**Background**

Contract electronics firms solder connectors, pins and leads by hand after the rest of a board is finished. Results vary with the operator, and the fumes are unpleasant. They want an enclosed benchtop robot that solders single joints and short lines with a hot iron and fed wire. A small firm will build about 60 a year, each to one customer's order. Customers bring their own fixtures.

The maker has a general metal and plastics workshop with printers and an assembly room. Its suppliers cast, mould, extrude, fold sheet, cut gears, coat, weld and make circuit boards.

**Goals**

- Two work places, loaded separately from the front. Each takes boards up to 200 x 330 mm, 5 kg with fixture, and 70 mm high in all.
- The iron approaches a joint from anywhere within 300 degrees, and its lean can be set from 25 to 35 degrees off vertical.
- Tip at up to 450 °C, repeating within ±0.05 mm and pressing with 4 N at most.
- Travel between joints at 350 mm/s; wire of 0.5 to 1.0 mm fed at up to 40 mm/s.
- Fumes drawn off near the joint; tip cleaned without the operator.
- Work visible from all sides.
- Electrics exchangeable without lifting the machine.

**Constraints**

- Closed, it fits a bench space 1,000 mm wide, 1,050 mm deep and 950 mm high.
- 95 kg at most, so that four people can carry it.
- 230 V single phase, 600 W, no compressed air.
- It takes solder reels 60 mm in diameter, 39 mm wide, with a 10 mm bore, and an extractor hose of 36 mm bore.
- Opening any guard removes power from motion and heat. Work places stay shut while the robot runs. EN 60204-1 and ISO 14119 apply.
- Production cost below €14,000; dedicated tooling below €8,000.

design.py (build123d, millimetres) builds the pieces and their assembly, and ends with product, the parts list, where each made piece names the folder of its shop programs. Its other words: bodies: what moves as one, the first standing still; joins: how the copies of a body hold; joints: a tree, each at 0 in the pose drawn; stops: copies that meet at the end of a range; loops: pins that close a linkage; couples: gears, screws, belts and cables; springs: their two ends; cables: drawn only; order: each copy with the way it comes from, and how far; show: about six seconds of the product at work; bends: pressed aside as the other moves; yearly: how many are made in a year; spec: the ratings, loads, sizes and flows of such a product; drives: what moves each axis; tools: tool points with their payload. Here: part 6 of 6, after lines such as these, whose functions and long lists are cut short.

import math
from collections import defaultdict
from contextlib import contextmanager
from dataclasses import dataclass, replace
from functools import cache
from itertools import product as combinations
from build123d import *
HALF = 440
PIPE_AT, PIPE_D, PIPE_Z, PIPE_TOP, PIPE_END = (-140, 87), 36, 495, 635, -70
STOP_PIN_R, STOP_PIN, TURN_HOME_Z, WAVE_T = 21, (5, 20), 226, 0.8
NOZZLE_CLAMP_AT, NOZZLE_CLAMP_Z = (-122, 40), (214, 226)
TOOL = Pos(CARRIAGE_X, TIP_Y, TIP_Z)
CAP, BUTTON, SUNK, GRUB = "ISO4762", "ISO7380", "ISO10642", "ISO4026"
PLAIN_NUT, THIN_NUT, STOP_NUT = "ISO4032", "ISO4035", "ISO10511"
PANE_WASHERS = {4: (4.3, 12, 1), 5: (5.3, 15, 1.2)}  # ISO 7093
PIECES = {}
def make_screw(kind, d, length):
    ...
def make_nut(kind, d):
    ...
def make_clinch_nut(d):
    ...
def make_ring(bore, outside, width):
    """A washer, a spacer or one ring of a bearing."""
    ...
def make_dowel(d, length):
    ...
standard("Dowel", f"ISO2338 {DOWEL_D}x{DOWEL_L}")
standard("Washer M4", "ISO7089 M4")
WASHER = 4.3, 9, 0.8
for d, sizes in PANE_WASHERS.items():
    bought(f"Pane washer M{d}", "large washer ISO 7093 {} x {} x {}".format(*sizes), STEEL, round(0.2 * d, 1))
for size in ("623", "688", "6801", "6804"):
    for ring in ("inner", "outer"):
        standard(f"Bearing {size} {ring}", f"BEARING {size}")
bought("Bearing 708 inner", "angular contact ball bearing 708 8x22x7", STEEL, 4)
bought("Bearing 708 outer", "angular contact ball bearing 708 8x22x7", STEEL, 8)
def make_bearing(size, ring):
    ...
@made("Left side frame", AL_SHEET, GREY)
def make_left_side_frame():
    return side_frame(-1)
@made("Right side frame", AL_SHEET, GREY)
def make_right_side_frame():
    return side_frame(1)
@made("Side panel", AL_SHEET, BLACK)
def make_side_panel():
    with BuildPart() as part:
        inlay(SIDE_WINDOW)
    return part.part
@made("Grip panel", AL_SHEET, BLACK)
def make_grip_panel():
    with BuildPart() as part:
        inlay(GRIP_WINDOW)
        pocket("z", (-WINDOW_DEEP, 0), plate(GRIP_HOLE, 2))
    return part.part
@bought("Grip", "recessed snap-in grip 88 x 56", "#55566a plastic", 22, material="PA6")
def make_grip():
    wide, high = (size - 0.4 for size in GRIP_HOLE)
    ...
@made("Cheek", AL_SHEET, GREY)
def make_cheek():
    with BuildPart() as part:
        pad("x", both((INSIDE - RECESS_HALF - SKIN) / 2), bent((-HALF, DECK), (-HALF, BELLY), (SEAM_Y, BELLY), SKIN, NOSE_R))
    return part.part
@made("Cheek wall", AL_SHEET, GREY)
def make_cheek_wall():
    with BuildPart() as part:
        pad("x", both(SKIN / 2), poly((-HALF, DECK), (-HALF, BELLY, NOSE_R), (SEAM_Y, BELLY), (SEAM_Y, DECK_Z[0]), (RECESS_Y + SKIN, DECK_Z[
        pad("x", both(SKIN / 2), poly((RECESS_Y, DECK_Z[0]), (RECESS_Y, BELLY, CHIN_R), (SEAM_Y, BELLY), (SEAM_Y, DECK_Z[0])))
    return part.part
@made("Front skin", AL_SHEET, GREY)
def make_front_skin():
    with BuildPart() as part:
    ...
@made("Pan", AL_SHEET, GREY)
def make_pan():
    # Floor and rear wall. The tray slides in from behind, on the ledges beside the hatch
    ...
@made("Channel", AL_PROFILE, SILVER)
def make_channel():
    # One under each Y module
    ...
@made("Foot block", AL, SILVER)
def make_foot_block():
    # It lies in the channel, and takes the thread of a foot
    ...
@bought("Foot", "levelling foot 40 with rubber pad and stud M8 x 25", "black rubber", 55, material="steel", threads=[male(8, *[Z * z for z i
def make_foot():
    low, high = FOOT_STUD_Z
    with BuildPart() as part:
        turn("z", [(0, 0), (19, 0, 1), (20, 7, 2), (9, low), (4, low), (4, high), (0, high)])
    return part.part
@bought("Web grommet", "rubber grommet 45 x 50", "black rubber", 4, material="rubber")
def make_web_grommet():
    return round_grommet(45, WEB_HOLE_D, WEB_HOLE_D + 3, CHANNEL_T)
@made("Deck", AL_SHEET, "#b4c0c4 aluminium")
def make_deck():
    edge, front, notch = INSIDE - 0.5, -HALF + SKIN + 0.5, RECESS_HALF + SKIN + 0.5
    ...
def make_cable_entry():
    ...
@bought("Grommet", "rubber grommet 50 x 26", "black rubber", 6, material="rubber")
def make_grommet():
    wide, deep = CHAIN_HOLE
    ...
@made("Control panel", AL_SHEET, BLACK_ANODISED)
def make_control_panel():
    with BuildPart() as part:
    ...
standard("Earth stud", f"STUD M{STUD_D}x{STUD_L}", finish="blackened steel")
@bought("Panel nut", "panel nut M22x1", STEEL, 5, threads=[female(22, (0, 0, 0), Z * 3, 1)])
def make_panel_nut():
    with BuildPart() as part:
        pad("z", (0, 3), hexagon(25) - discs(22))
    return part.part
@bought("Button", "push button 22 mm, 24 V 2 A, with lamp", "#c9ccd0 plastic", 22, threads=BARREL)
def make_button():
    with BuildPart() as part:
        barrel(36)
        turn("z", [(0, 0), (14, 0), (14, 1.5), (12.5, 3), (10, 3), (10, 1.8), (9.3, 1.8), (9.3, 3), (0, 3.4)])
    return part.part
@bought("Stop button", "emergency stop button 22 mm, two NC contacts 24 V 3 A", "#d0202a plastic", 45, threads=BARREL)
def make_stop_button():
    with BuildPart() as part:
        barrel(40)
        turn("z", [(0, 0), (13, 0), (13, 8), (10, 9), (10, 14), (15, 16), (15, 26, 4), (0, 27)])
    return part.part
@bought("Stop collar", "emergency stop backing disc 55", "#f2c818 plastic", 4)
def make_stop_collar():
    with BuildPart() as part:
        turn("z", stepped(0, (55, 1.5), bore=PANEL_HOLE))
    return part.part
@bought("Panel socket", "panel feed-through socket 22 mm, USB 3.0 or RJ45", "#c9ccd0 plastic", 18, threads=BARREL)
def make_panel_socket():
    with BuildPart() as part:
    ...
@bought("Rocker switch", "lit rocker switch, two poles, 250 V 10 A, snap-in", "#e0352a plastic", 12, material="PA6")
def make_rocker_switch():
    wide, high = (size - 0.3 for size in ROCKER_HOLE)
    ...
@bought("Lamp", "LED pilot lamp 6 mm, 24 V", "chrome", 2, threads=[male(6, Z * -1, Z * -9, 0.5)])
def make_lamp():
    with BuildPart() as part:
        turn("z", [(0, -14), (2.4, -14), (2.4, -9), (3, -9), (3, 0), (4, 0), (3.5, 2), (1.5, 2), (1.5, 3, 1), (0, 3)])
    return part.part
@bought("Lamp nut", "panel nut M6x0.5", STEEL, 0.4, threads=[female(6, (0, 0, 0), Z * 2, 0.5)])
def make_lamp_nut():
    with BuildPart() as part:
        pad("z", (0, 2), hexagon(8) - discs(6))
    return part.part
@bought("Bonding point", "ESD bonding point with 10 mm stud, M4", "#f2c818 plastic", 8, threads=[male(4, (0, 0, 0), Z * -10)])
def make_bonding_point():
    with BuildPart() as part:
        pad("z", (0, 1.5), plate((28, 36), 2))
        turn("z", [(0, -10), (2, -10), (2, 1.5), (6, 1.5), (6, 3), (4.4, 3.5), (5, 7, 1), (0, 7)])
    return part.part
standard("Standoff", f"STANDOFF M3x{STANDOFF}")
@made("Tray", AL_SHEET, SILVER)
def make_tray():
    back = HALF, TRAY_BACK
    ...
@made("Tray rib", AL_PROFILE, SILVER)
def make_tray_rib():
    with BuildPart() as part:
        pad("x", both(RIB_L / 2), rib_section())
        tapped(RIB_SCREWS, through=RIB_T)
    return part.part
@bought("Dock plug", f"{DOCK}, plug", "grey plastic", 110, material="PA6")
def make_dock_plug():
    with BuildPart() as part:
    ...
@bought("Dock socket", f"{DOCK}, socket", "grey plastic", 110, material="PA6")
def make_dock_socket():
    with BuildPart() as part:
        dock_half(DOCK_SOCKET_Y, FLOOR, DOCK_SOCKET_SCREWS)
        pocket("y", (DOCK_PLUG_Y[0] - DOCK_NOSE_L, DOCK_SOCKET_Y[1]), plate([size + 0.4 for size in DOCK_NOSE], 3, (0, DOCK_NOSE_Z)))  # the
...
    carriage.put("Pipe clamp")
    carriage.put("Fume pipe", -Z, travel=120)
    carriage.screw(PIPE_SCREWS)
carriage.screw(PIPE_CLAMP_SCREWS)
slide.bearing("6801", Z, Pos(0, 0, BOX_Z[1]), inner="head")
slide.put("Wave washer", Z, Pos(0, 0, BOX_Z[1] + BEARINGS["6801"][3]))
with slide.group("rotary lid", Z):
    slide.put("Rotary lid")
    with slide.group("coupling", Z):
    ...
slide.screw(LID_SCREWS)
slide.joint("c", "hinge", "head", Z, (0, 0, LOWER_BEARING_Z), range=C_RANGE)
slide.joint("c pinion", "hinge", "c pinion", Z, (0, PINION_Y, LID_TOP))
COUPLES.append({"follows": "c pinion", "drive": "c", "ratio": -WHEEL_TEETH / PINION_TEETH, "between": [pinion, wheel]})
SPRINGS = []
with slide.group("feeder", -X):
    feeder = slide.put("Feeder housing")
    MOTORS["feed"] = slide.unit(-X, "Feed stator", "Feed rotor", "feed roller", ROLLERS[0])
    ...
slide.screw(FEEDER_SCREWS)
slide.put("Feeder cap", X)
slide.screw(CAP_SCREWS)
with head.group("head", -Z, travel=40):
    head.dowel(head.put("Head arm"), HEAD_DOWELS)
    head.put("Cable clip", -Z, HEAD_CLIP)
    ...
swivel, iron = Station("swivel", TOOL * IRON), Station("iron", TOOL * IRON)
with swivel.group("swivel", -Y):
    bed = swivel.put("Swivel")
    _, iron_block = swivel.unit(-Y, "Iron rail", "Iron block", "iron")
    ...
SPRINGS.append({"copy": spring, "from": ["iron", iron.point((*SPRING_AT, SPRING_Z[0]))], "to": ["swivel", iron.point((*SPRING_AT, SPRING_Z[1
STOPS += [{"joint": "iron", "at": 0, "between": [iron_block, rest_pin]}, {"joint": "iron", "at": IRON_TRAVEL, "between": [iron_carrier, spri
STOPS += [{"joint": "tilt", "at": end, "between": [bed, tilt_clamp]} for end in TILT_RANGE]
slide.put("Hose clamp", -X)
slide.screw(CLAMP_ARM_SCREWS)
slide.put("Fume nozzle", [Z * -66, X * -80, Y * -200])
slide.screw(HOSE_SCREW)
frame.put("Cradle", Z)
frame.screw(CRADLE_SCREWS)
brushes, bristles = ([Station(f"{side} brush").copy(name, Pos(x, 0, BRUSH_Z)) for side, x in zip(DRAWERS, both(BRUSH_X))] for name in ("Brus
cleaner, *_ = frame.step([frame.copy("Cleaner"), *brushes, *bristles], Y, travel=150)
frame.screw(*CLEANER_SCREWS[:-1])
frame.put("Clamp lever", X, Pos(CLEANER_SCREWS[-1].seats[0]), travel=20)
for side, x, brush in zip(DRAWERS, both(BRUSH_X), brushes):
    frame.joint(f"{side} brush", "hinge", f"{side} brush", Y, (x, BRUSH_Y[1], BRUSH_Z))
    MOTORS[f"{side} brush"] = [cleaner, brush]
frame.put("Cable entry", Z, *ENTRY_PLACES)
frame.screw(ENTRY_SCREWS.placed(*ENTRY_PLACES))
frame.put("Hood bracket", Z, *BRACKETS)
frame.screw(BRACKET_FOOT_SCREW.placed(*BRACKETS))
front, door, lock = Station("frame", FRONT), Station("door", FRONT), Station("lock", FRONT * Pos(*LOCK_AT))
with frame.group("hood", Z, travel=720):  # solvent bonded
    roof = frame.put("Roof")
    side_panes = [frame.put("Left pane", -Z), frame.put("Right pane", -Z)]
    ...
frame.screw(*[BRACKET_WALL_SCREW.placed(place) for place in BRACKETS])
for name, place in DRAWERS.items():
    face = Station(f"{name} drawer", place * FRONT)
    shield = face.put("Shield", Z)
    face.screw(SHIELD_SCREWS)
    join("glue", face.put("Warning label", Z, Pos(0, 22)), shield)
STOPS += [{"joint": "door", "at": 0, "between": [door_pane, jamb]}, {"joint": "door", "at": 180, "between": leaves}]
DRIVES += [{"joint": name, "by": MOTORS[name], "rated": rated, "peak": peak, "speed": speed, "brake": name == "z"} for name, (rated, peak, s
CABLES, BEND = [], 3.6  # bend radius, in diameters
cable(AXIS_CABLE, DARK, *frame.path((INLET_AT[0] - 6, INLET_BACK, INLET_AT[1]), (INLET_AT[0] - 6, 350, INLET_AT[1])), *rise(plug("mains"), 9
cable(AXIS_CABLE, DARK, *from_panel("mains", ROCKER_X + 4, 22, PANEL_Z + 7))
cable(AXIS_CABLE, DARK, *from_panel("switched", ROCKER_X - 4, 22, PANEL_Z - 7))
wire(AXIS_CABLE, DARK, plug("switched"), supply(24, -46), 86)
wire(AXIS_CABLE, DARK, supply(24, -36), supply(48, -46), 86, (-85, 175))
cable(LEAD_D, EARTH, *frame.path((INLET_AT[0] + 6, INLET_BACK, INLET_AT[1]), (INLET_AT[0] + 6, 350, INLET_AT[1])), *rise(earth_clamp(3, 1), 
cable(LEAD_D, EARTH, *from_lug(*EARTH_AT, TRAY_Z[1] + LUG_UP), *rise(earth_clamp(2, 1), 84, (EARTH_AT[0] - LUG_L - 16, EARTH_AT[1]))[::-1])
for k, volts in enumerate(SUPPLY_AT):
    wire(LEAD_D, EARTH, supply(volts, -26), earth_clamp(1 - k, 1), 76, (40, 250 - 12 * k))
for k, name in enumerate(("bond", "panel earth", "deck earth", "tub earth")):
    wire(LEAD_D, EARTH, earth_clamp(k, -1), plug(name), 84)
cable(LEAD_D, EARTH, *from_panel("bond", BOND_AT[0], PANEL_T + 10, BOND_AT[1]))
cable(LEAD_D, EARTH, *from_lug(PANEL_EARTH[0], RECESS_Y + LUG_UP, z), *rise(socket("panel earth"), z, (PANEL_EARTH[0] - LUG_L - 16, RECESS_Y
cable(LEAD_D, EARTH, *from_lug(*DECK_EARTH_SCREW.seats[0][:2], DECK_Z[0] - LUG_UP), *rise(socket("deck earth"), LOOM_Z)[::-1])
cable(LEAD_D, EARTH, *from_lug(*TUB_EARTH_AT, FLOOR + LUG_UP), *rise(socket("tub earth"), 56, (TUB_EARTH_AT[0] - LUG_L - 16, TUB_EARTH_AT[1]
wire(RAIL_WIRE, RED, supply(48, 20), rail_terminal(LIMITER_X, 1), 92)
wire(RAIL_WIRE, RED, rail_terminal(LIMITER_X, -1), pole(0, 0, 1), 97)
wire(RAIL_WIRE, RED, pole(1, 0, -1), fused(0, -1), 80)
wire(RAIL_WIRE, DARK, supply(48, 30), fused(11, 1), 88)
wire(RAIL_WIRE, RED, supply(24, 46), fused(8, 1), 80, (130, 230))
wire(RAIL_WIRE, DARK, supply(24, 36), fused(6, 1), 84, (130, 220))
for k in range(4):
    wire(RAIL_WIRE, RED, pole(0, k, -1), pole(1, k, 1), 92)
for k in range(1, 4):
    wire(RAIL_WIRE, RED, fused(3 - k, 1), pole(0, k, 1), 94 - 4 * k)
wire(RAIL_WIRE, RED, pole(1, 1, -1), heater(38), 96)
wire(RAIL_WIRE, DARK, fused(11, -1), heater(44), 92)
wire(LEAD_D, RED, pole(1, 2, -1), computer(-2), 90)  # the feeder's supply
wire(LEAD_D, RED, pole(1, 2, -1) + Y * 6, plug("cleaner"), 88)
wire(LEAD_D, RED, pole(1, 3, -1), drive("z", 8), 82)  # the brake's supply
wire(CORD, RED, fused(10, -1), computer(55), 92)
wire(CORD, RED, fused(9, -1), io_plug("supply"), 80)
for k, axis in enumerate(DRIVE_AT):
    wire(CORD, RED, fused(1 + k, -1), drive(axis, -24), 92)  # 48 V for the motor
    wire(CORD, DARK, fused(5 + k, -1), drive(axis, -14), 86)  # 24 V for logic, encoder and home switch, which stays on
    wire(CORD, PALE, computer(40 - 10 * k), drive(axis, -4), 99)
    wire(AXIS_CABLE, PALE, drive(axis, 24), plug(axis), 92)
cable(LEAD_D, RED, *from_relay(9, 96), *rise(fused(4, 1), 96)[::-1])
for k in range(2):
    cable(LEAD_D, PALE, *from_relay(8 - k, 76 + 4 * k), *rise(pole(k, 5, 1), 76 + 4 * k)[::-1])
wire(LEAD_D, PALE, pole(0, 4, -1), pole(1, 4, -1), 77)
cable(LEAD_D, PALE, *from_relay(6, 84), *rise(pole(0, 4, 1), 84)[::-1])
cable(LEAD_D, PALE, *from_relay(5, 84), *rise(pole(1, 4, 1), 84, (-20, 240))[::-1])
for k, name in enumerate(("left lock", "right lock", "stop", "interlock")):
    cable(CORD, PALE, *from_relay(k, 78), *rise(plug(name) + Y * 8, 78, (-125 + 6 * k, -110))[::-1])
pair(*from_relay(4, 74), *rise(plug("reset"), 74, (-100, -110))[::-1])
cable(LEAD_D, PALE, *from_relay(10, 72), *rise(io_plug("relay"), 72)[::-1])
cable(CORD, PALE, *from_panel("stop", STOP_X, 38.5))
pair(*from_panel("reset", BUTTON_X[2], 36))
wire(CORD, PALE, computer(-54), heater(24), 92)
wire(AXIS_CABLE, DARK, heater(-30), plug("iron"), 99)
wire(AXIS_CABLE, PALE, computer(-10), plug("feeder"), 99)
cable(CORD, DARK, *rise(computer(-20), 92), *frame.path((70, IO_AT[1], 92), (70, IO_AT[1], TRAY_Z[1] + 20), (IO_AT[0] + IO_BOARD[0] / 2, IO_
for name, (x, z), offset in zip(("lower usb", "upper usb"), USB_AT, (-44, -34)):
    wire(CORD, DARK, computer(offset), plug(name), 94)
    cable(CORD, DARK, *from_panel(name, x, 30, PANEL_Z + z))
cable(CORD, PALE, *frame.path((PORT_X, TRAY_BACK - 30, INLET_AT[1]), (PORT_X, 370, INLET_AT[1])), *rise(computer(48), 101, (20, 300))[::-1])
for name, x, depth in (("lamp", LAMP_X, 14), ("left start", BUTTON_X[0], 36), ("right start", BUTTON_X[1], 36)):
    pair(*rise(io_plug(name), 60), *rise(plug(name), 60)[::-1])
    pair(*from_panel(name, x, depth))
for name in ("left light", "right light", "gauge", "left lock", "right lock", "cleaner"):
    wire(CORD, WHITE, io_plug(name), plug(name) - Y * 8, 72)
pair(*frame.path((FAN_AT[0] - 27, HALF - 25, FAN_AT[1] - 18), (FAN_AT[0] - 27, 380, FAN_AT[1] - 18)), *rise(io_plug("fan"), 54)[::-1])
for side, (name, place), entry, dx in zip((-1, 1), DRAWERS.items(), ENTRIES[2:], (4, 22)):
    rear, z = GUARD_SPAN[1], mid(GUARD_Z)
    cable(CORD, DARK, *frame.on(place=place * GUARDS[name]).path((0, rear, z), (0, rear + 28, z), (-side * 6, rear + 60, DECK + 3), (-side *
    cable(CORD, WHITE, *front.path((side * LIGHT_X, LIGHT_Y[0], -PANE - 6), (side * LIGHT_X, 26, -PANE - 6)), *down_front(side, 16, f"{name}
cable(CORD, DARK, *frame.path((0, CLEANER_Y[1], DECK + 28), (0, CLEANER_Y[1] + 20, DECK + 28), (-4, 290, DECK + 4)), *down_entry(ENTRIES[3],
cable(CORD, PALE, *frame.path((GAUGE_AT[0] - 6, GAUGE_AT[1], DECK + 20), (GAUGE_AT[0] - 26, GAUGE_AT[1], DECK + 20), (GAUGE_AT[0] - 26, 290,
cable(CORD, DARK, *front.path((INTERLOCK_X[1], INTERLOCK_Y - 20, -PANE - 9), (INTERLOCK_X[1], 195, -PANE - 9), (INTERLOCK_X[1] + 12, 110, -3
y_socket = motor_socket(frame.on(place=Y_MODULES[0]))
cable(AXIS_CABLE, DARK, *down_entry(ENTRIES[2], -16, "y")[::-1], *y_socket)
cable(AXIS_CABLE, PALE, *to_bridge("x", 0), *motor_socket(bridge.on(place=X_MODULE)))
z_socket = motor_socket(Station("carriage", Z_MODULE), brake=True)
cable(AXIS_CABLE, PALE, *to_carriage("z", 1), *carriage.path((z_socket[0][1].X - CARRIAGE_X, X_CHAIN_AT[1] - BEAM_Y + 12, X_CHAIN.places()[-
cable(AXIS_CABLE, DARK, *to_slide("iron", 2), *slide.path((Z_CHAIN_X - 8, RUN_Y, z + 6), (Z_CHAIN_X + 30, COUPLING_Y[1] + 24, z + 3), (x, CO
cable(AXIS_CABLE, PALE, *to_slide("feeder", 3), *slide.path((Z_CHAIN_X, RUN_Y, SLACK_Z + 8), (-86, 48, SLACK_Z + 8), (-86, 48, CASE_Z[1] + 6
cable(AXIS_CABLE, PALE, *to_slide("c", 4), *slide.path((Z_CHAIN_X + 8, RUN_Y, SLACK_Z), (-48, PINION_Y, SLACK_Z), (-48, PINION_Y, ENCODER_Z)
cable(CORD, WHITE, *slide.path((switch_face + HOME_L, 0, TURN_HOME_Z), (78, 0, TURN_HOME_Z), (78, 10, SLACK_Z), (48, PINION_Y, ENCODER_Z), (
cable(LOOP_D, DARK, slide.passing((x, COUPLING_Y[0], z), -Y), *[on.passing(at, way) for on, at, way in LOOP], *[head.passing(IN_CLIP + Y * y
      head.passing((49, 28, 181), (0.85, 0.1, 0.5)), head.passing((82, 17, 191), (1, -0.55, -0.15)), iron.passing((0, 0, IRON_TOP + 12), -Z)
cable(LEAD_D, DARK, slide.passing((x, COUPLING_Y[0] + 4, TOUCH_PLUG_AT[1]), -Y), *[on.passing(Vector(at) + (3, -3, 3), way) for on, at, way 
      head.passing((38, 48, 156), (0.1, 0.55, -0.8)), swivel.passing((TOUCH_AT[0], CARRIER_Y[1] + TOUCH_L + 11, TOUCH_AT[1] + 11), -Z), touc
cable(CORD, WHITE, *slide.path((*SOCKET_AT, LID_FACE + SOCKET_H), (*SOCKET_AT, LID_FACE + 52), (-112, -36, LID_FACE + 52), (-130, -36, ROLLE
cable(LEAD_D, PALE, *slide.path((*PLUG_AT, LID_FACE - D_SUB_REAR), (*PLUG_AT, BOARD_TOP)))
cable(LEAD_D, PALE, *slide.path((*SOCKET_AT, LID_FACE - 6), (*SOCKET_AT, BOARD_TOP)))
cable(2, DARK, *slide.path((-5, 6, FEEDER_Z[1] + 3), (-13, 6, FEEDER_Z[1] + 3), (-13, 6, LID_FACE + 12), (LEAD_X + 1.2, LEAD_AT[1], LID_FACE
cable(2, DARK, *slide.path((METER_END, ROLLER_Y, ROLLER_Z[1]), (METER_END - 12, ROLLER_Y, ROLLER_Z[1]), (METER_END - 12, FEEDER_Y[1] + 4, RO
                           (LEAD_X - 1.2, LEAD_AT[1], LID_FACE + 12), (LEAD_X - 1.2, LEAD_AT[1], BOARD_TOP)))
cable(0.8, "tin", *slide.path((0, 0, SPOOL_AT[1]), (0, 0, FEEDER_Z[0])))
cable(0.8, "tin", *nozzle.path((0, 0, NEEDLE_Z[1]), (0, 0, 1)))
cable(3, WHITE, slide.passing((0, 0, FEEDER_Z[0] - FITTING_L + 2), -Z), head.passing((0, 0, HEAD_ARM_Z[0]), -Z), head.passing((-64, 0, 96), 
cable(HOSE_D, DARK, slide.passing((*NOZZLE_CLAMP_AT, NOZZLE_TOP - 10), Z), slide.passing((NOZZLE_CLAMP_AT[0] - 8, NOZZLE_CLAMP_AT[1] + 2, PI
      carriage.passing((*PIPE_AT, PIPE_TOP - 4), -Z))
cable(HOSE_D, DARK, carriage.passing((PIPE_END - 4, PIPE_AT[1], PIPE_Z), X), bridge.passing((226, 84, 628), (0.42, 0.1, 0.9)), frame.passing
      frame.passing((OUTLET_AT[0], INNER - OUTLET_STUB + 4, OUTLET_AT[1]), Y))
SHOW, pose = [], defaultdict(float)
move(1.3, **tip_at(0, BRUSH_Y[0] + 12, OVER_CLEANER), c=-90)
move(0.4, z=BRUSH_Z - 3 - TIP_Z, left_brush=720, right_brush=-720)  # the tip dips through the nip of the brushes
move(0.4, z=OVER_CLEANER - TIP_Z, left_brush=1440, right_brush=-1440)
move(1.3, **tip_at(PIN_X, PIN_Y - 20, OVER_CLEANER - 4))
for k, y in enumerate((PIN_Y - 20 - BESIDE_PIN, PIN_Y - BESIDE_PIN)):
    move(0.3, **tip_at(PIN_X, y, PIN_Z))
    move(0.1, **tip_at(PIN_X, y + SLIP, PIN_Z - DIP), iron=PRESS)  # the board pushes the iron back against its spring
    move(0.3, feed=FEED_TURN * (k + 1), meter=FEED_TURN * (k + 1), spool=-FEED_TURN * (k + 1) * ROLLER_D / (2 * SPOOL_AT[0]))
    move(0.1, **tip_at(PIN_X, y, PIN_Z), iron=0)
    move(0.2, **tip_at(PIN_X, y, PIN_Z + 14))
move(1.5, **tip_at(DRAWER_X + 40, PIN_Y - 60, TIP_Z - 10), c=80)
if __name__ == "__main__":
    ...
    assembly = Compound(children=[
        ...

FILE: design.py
        *[place * make_drawer() for place in PLACES["Drawer"]],  # Drawer
        *[place * make_lock_key() for place in PLACES["Lock key"]],  # Lock key
        *[place * make_spacer() for place in PLACES["Spacer"]],  # Spacer
        *[place * make_board_plate() for place in PLACES["Board plate"]],  # Board plate
        PLACES["Fixture"][0] * make_fixture(),  # Fixture-1
        PLACES["Workpiece"][0] * make_workpiece(),  # Workpiece-1
        *[place * make_leg() for place in PLACES["Leg"]],  # Leg
        *[place * make_scraper() for place in PLACES["Scraper"]],  # Scraper
        PLACES["Chain shelf"][0] * make_chain_shelf(),  # Chain shelf-1
        PLACES["Beam plate"][0] * make_beam_plate(),  # Beam plate-1
        *[place * make_fixed_end_link() for place in PLACES["Fixed end link"]],  # Fixed end link
        *[place * make_moving_end_link() for place in PLACES["Moving end link"]],  # Moving end link
        *[place * make_chain_link() for place in PLACES["Chain link"]],  # Chain link
        PLACES["Carriage foot"][0] * make_carriage_foot(),  # Carriage foot-1
        PLACES["Gusset"][0] * make_gusset(),  # Gusset-1
        PLACES["Upright"][0] * make_upright(),  # Upright-1
        PLACES["Short body"][0] * make_short_body(),  # Short body-1
        PLACES["Short rail"][0] * make_short_rail(),  # Short rail-1
        PLACES["Short ball screw"][0] * make_short_ball_screw(),  # Short ball screw-1
        PLACES["Lift ball nut"][0] * make_lift_ball_nut(),  # Lift ball nut-1
        *[place * make_short_side_cover() for place in PLACES["Short side cover"]],  # Short side cover
        PLACES["Short top cover"][0] * make_short_top_cover(),  # Short top cover-1
        PLACES["Lift end block"][0] * make_lift_end_block(),  # Lift end block-1
        PLACES["Brake"][0] * make_brake(),  # Brake-1
        PLACES["Chain hanger"][0] * make_chain_hanger(),  # Chain hanger-1
        PLACES["Rotary housing"][0] * make_rotary_housing(),  # Rotary housing-1
        *[place * make_dowel(*STOP_PIN) for place in PLACES["Stop pin"]],  # Stop pin
        PLACES["Bearing 6804 outer"][0] * make_bearing("6804", "outer"),  # Bearing 6804 outer-1
        PLACES["Bearing 6804 inner"][0] * make_bearing("6804", "inner"),  # Bearing 6804 inner-1
        PLACES["Spindle"][0] * make_spindle(),  # Spindle-1
        PLACES["Key"][0] * make_key(),  # Key-1
        PLACES["Wheel"][0] * make_wheel(),  # Wheel-1
        PLACES["Spindle nut"][0] * make_nut(THIN_NUT, SPINDLE_THREAD),  # Spindle nut-1
        PLACES["Slide plate"][0] * make_slide_plate(),  # Slide plate-1
        *[place * make_small_end_link() for place in PLACES["Small end link"]],  # Small end link
        *[place * make_small_chain_link() for place in PLACES["Small chain link"]],  # Small chain link
        PLACES["Pipe clamp"][0] * make_pipe_clamp(),  # Pipe clamp-1
        PLACES["Fume pipe"][0] * make_fume_pipe(),  # Fume pipe-1
        PLACES["Bearing 6801 outer"][0] * make_bearing("6801", "outer"),  # Bearing 6801 outer-1
        PLACES["Bearing 6801 inner"][0] * make_bearing("6801", "inner"),  # Bearing 6801 inner-1
        PLACES["Wave washer"][0] * make_wave_washer(),  # Wave washer-1
        PLACES["Rotary lid"][0] * make_rotary_lid(),  # Rotary lid-1
        PLACES["Iron coupling"][0] * make_iron_coupling(),  # Iron coupling-1
        PLACES["Coupling clip"][0] * make_coupling_clip(),  # Coupling clip-1
        PLACES["Gearmotor case"][0] * make_gearmotor_case(),  # Gearmotor case-1
        PLACES["Gearmotor shaft"][0] * make_gearmotor_shaft(),  # Gearmotor shaft-1
        PLACES["Pinion"][0] * make_pinion(),  # Pinion-1
        PLACES["Feeder post"][0] * make_feeder_post(),  # Feeder post-1
        PLACES["Feeder housing"][0] * make_feeder_housing(),  # Feeder housing-1
        PLACES["Feed stator"][0] * make_feed_stator(),  # Feed stator-1
        PLACES["Feed rotor"][0] * make_feed_rotor(),  # Feed rotor-1
        PLACES["Wire guide"][0] * make_wire_guide(),  # Wire guide-1
        PLACES["Meter case"][0] * make_meter_case(),  # Meter case-1
        PLACES["Meter shaft"][0] * make_meter_shaft(),  # Meter shaft-1
        *[place * make_lever() for place in PLACES["Lever"]],  # Lever
        *[place * make_shim() for place in PLACES["Shim"]],  # Shim
        *[place * make_bearing("623", "outer") for place in PLACES["Bearing 623 outer"]],  # Bearing 623 outer
        *[place * make_bearing("623", "inner") for place in PLACES["Bearing 623 inner"]],  # Bearing 623 inner
        *[place * make_shoulder_screw() for place in PLACES["Shoulder screw"]],  # Shoulder screw
        *[place * make_roller() for place in PLACES["Roller"]],  # Roller
        PLACES["Feed spring"][0] * make_feed_spring(),  # Feed spring-1
        PLACES["Meter spring"][0] * make_meter_spring(),  # Meter spring-1
        *[place * make_push_fitting() for place in PLACES["Push fitting"]],  # Push fitting
        PLACES["Wire sensor"][0] * make_wire_sensor(),  # Wire sensor-1
        PLACES["Driver box"][0] * make_driver_box(),  # Driver box-1
        PLACES["Feeder board"][0] * make_feeder_board(),  # Feeder board-1
        PLACES["Driver lid"][0] * make_driver_lid(),  # Driver lid-1
        PLACES["Feeder socket"][0] * make_feeder_socket(),  # Feeder socket-1
        *[place * make_jack_post() for place in PLACES["Jack post"]],  # Jack post
        PLACES["Round plug"][0] * make_round_plug(),  # Round plug-1
        PLACES["Socket nut"][0] * make_socket_nut(),  # Socket nut-1
        PLACES["Small grommet"][0] * make_small_grommet(),  # Small grommet-1
        PLACES["Feeder plug"][0] * make_feeder_plug(),  # Feeder plug-1
        PLACES["Spool arm"][0] * make_spool_arm(),  # Spool arm-1
        PLACES["Spool spindle"][0] * make_spool_spindle(),  # Spool spindle-1
        PLACES["Feeder cap"][0] * make_feeder_cap(),  # Feeder cap-1
        PLACES["Spool"][0] * make_spool(),  # Spool-1
        PLACES["Spool collar"][0] * make_spool_collar(),  # Spool collar-1
        PLACES["Head arm"][0] * make_head_arm(),  # Head arm-1
        PLACES["Cable clip"][0] * make_cable_clip(),  # Cable clip-1
        PLACES["Head plate"][0] * make_head_plate(),  # Head plate-1
        PLACES["Nozzle post"][0] * make_nozzle_post(),  # Nozzle post-1
        PLACES["Nozzle"][0] * make_nozzle(),  # Nozzle-1
        PLACES["Needle"][0] * make_needle(),  # Needle-1
        PLACES["Swivel"][0] * make_swivel(),  # Swivel-1
        PLACES["Iron rail"][0] * make_iron_rail(),  # Iron rail-1
        PLACES["Iron block"][0] * make_iron_block(),  # Iron block-1
        PLACES["Rest pin"][0] * make_dowel(3, 12),  # Rest pin-1
        PLACES["Carrier"][0] * make_carrier(),  # Carrier-1
        PLACES["Iron spring"][0] * make_iron_spring(),  # Iron spring-1
        PLACES["Spring housing"][0] * make_spring_housing(),  # Spring housing-1
        PLACES["Touch switch"][0] * make_touch_switch(),  # Touch switch-1
        PLACES["Holder"][0] * make_holder(),  # Holder-1
        PLACES["Iron"][0] * make_iron(),  # Iron-1
        PLACES["Thumb screw"][0] * make_thumb_screw(),  # Thumb screw-1
        PLACES["Tip"][0] * make_tip(),  # Tip-1
        PLACES["Tip nut"][0] * make_tip_nut(),  # Tip nut-1
        PLACES["Hose clamp"][0] * make_hose_clamp(),  # Hose clamp-1
        PLACES["Fume nozzle"][0] * make_fume_nozzle(),  # Fume nozzle-1
        PLACES["Cradle"][0] * make_cradle(),  # Cradle-1
        *[place * make_brush() for place in PLACES["Brush"]],  # Brush
        *[place * make_bristles() for place in PLACES["Bristles"]],  # Bristles
        PLACES["Cleaner"][0] * make_cleaner(),  # Cleaner-1
        PLACES["Clamp lever"][0] * make_clamp_lever(),  # Clamp lever-1
        *[place * make_cable_entry() for place in PLACES["Cable entry"]],  # Cable entry
        *[place * make_hood_bracket() for place in PLACES["Hood bracket"]],  # Hood bracket
        PLACES["Roof"][0] * make_roof(),  # Roof-1
        PLACES["Left pane"][0] * make_left_pane(),  # Left pane-1
        PLACES["Right pane"][0] * make_right_pane(),  # Right pane-1
        PLACES["Rear pane"][0] * make_rear_pane(),  # Rear pane-1
        PLACES["Front pane"][0] * make_front_pane(),  # Front pane-1
        PLACES["Port plate"][0] * make_port_plate(),  # Port plate-1
        PLACES["Port lid"][0] * make_port_lid(),  # Port lid-1
        PLACES["Fume outlet"][0] * make_fume_outlet(),  # Fume outlet-1
        *[place * make_light() for place in PLACES["Light"]],  # Light
        *[place * make_light_clip() for place in PLACES["Light clip"]],  # Light clip
        PLACES["Jamb"][0] * make_jamb(),  # Jamb-1
        *[place * make_door_rest() for place in PLACES["Door rest"]],  # Door rest
        PLACES["Lock plate"][0] * make_lock_plate(),  # Lock plate-1
        PLACES["Interlock"][0] * make_interlock(),  # Interlock-1
        PLACES["Lock body"][0] * make_lock_body(),  # Lock body-1
        PLACES["Lock plug"][0] * make_lock_plug(),  # Lock plug-1
        PLACES["Lock ring"][0] * make_lock_ring(),  # Lock ring-1
        PLACES["Lock cam"][0] * make_lock_cam(),  # Lock cam-1
        PLACES["Door"][0] * make_door(),  # Door-1
        PLACES["Interlock actuator"][0] * make_interlock_actuator(),  # Interlock actuator-1
        PLACES["Handle"][0] * make_handle(),  # Handle-1
        *[place * make_insert() for place in PLACES["Insert"]],  # Insert
        *[place * make_fixed_leaf() for place in PLACES["Fixed leaf"]],  # Fixed leaf
        *[place * make_door_leaf() for place in PLACES["Door leaf"]],  # Door leaf
        PLACES["Keeper"][0] * make_keeper(),  # Keeper-1
        *[place * make_shield() for place in PLACES["Shield"]],  # Shield
        *[place * make_warning_label() for place in PLACES["Warning label"]],  # Warning label
        *[place * make_screw(BUTTON, 3, 5) for place in PLACES["Button screw M3x5"]],  # Button screw M3x5
        *[place * make_screw(BUTTON, 3, 6) for place in PLACES["Button screw M3x6"]],  # Button screw M3x6
        *[place * make_screw(BUTTON, 3, 8) for place in PLACES["Button screw M3x8"]],  # Button screw M3x8
        *[place * make_screw(BUTTON, 3, 10) for place in PLACES["Button screw M3x10"]],  # Button screw M3x10
        *[place * make_screw(BUTTON, 3, 12) for place in PLACES["Button screw M3x12"]],  # Button screw M3x12
        PLACES["Button screw M3x16"][0] * make_screw(BUTTON, 3, 16),  # Button screw M3x16-1
        PLACES["Button screw M3x20"][0] * make_screw(BUTTON, 3, 20),  # Button screw M3x20-1
        *[place * make_screw(BUTTON, 4, 6) for place in PLACES["Button screw M4x6"]],  # Button screw M4x6
        *[place * make_screw(BUTTON, 4, 8) for place in PLACES["Button screw M4x8"]],  # Button screw M4x8
        *[place * make_screw(BUTTON, 4, 10) for place in PLACES["Button screw M4x10"]],  # Button screw M4x10
        *[place * make_screw(BUTTON, 4, 12) for place in PLACES["Button screw M4x12"]],  # Button screw M4x12

        *[place * make_screw(BUTTON, 4, 16) for place in PLACES["Button screw M4x16"]],  # Button screw M4x16
        *[place * make_screw(BUTTON, 4, 18) for place in PLACES["Button screw M4x18"]],  # Button screw M4x18
        *[place * make_screw(BUTTON, 4, 20) for place in PLACES["Button screw M4x20"]],  # Button screw M4x20
        *[place * make_screw(BUTTON, 4, 40) for place in PLACES["Button screw M4x40"]],  # Button screw M4x40
        PLACES["Button screw M5x10"][0] * make_screw(BUTTON, 5, 10),  # Button screw M5x10-1
        *[place * make_screw(CAP, 3, 6) for place in PLACES["Cap screw M3x6"]],  # Cap screw M3x6
        *[place * make_screw(CAP, 3, 8) for place in PLACES["Cap screw M3x8"]],  # Cap screw M3x8
        *[place * make_screw(CAP, 3, 10) for place in PLACES["Cap screw M3x10"]],  # Cap screw M3x10
        *[place * make_screw(CAP, 3, 12) for place in PLACES["Cap screw M3x12"]],  # Cap screw M3x12
        *[place * make_screw(CAP, 3, 16) for place in PLACES["Cap screw M3x16"]],  # Cap screw M3x16
        *[place * make_screw(CAP, 3, 20) for place in PLACES["Cap screw M3x20"]],  # Cap screw M3x20
        *[place * make_screw(CAP, 3, 25) for place in PLACES["Cap screw M3x25"]],  # Cap screw M3x25
        *[place * make_screw(CAP, 3, 30) for place in PLACES["Cap screw M3x30"]],  # Cap screw M3x30
        *[place * make_screw(CAP, 4, 10) for place in PLACES["Cap screw M4x10"]],  # Cap screw M4x10
        *[place * make_screw(CAP, 4, 12) for place in PLACES["Cap screw M4x12"]],  # Cap screw M4x12
        *[place * make_screw(CAP, 4, 14) for place in PLACES["Cap screw M4x14"]],  # Cap screw M4x14
        *[place * make_screw(CAP, 4, 16) for place in PLACES["Cap screw M4x16"]],  # Cap screw M4x16
        *[place * make_screw(CAP, 4, 20) for place in PLACES["Cap screw M4x20"]],  # Cap screw M4x20
        *[place * make_screw(CAP, 4, 25) for place in PLACES["Cap screw M4x25"]],  # Cap screw M4x25
        *[place * make_screw(CAP, 4, 60) for place in PLACES["Cap screw M4x60"]],  # Cap screw M4x60
        *[place * make_screw(CAP, 5, 10) for place in PLACES["Cap screw M5x10"]],  # Cap screw M5x10
        *[place * make_screw(CAP, 5, 25) for place in PLACES["Cap screw M5x25"]],  # Cap screw M5x25
        *[place * make_clinch_nut(3) for place in PLACES["Clinch nut M3"]],  # Clinch nut M3
        *[place * make_clinch_nut(4) for place in PLACES["Clinch nut M4"]],  # Clinch nut M4
        *[place * make_screw(SUNK, 3, 8) for place in PLACES["Countersunk screw M3x8"]],  # Countersunk screw M3x8
        *[place * make_screw(SUNK, 4, 12) for place in PLACES["Countersunk screw M4x12"]],  # Countersunk screw M4x12
        *[place * make_screw(SUNK, 4, 14) for place in PLACES["Countersunk screw M4x14"]],  # Countersunk screw M4x14
        *[place * make_screw(SUNK, 4, 16) for place in PLACES["Countersunk screw M4x16"]],  # Countersunk screw M4x16
        *[place * make_screw(SUNK, 5, 10) for place in PLACES["Countersunk screw M5x10"]],  # Countersunk screw M5x10
        *[place * make_screw(SUNK, 5, 20) for place in PLACES["Countersunk screw M5x20"]],  # Countersunk screw M5x20
        *[place * make_nut(PLAIN_NUT, 4) for place in PLACES["Nut M4"]],  # Nut M4
        *[place * make_ring(*PANE_WASHERS[4]) for place in PLACES["Pane washer M4"]],  # Pane washer M4
        *[place * make_ring(*PANE_WASHERS[5]) for place in PLACES["Pane washer M5"]],  # Pane washer M5
        *[place * make_screw(GRUB, 3, 3) for place in PLACES["Set screw M3x3"]],  # Set screw M3x3
        *[place * make_screw(GRUB, 3, 4) for place in PLACES["Set screw M3x4"]],  # Set screw M3x4
        PLACES["Set screw M3x5"][0] * make_screw(GRUB, 3, 5),  # Set screw M3x5-1
        *[place * make_screw(GRUB, 4, 5) for place in PLACES["Set screw M4x5"]],  # Set screw M4x5
        PLACES["Set screw M4x6"][0] * make_screw(GRUB, 4, 6),  # Set screw M4x6-1
        PLACES["Set screw M4x10"][0] * make_screw(GRUB, 4, 10),  # Set screw M4x10-1
        *[place * make_screw(GRUB, 4, 12) for place in PLACES["Set screw M4x12"]],  # Set screw M4x12
        PLACES["Set screw M5x5"][0] * make_screw(GRUB, 5, 5),  # Set screw M5x5-1
        PLACES["Stop nut M3"][0] * make_nut(STOP_NUT, 3),  # Stop nut M3-1
        *[place * make_nut(STOP_NUT, 4) for place in PLACES["Stop nut M4"]],  # Stop nut M4
        *[place * make_nut(STOP_NUT, 5) for place in PLACES["Stop nut M5"]],  # Stop nut M5
        *[place * make_nut(THIN_NUT, 8) for place in PLACES["Thin nut M8"]],  # Thin nut M8
        *[place * make_ring(*WASHER) for place in PLACES["Washer M4"]],  # Washer M4
    ])

product = {
    "name": "Benchtop soldering robot",
    "yearly": 60,

    "pieces": PIECES,
    "bodies": BODIES,
    "joins": JOINS,
    "joints": JOINTS,
    "loops": LOOPS,
    "stops": STOPS,
    "couples": COUPLES,
    "springs": SPRINGS,
    "bends": [[rows, piece] for rows in bristles for piece in ("Tip-1", "Needle-1")],
    "drives": DRIVES,
    "tools": [{"on": "Tip-1", "at": list(TOOL.position), "payload_kg": 0.3}],
    # Mains, 100 to 240 V, 600 W: fused 10 A inlet, two-pole rocker switch, both supplies.
    #   The earth block has a clamp each for the inlet, both supplies, tray, tub, deck, control panel and ESD point.
    # 48 V, 7.3 A: drive supply, inrush limiter, both contactors, fused terminals, four stepper drives (X, Y and Z 2.8 A, C 1 A).
    #   One hybrid cable from each drive reaches its motor, encoder and home switch, and on Z the brake, which holds without current.
    # 24 V, 13 A: control supply and fused terminals. Always on: computer (1 A), safety relay, IO board (1.5 A), and the logic input of each drive (0.2 A), which feeds
    #   its encoder and home switch, so that no axis loses its place at a stop. Over both contactors: heater controller (6.3 A), feeder (1 A), cleaner (0.4 A) and,
    #   through the Z drive's brake output, the brake (0.2 A).
    #   Heater controller: the iron's heater, thermocouple and tip earth; the touch switch shares that cable, and stops Z through the computer.
    #   Computer: step and direction to the drives, USB to the IO board and the panel, network.
    #   Feeder cable: 24 V and step and direction to the feeder board, which drives the feed motor (1 A) and reads its encoder, the meter and the wire sensor.
    #   IO board: outputs for the release of both drawer locks, cleaner, both lights, fan and lamp; inputs for both start buttons, both locks' signal contacts, tip gauge and safety relay.
    # Stop circuit: stop button, door interlock and both drawer locks lie in series, in two channels, at the safety relay. It drops both contactors, and with them all motors
    #   and the heater, and can be reset by the third button only if both mirror contacts have closed. The head parks at the rear before a lock is released;
    #   with either drawer unlocked nothing moves or heats.
    "cables": CABLES,
    "order": ORDER,
    "show": SHOW,
    "spec": {"size": [2 * HALF, 2 * HALF, 830], "grams": 75000, "volts": 230, "watts": 600,
             "hot": {"Tip-1": 450},  # the iron's heater, inside the tip, is as hot, and its handle stays cool
             "flows": [{"of": "air", "in": slide.point(Vector(MOUTH) + (Vector(SEGMENTS[-1]) - MOUTH).normalized() * 15), "out": slide.point((*NOZZLE_CLAMP_AT, NOZZLE_TOP - 28)), "bore": HOSE_BORE - 2},
                       {"of": "air", "in": carriage.point((*PIPE_AT, PIPE_TOP - 12)), "out": carriage.point((PIPE_END - 12, PIPE_AT[1], PIPE_Z)), "bore": 25}]},
}
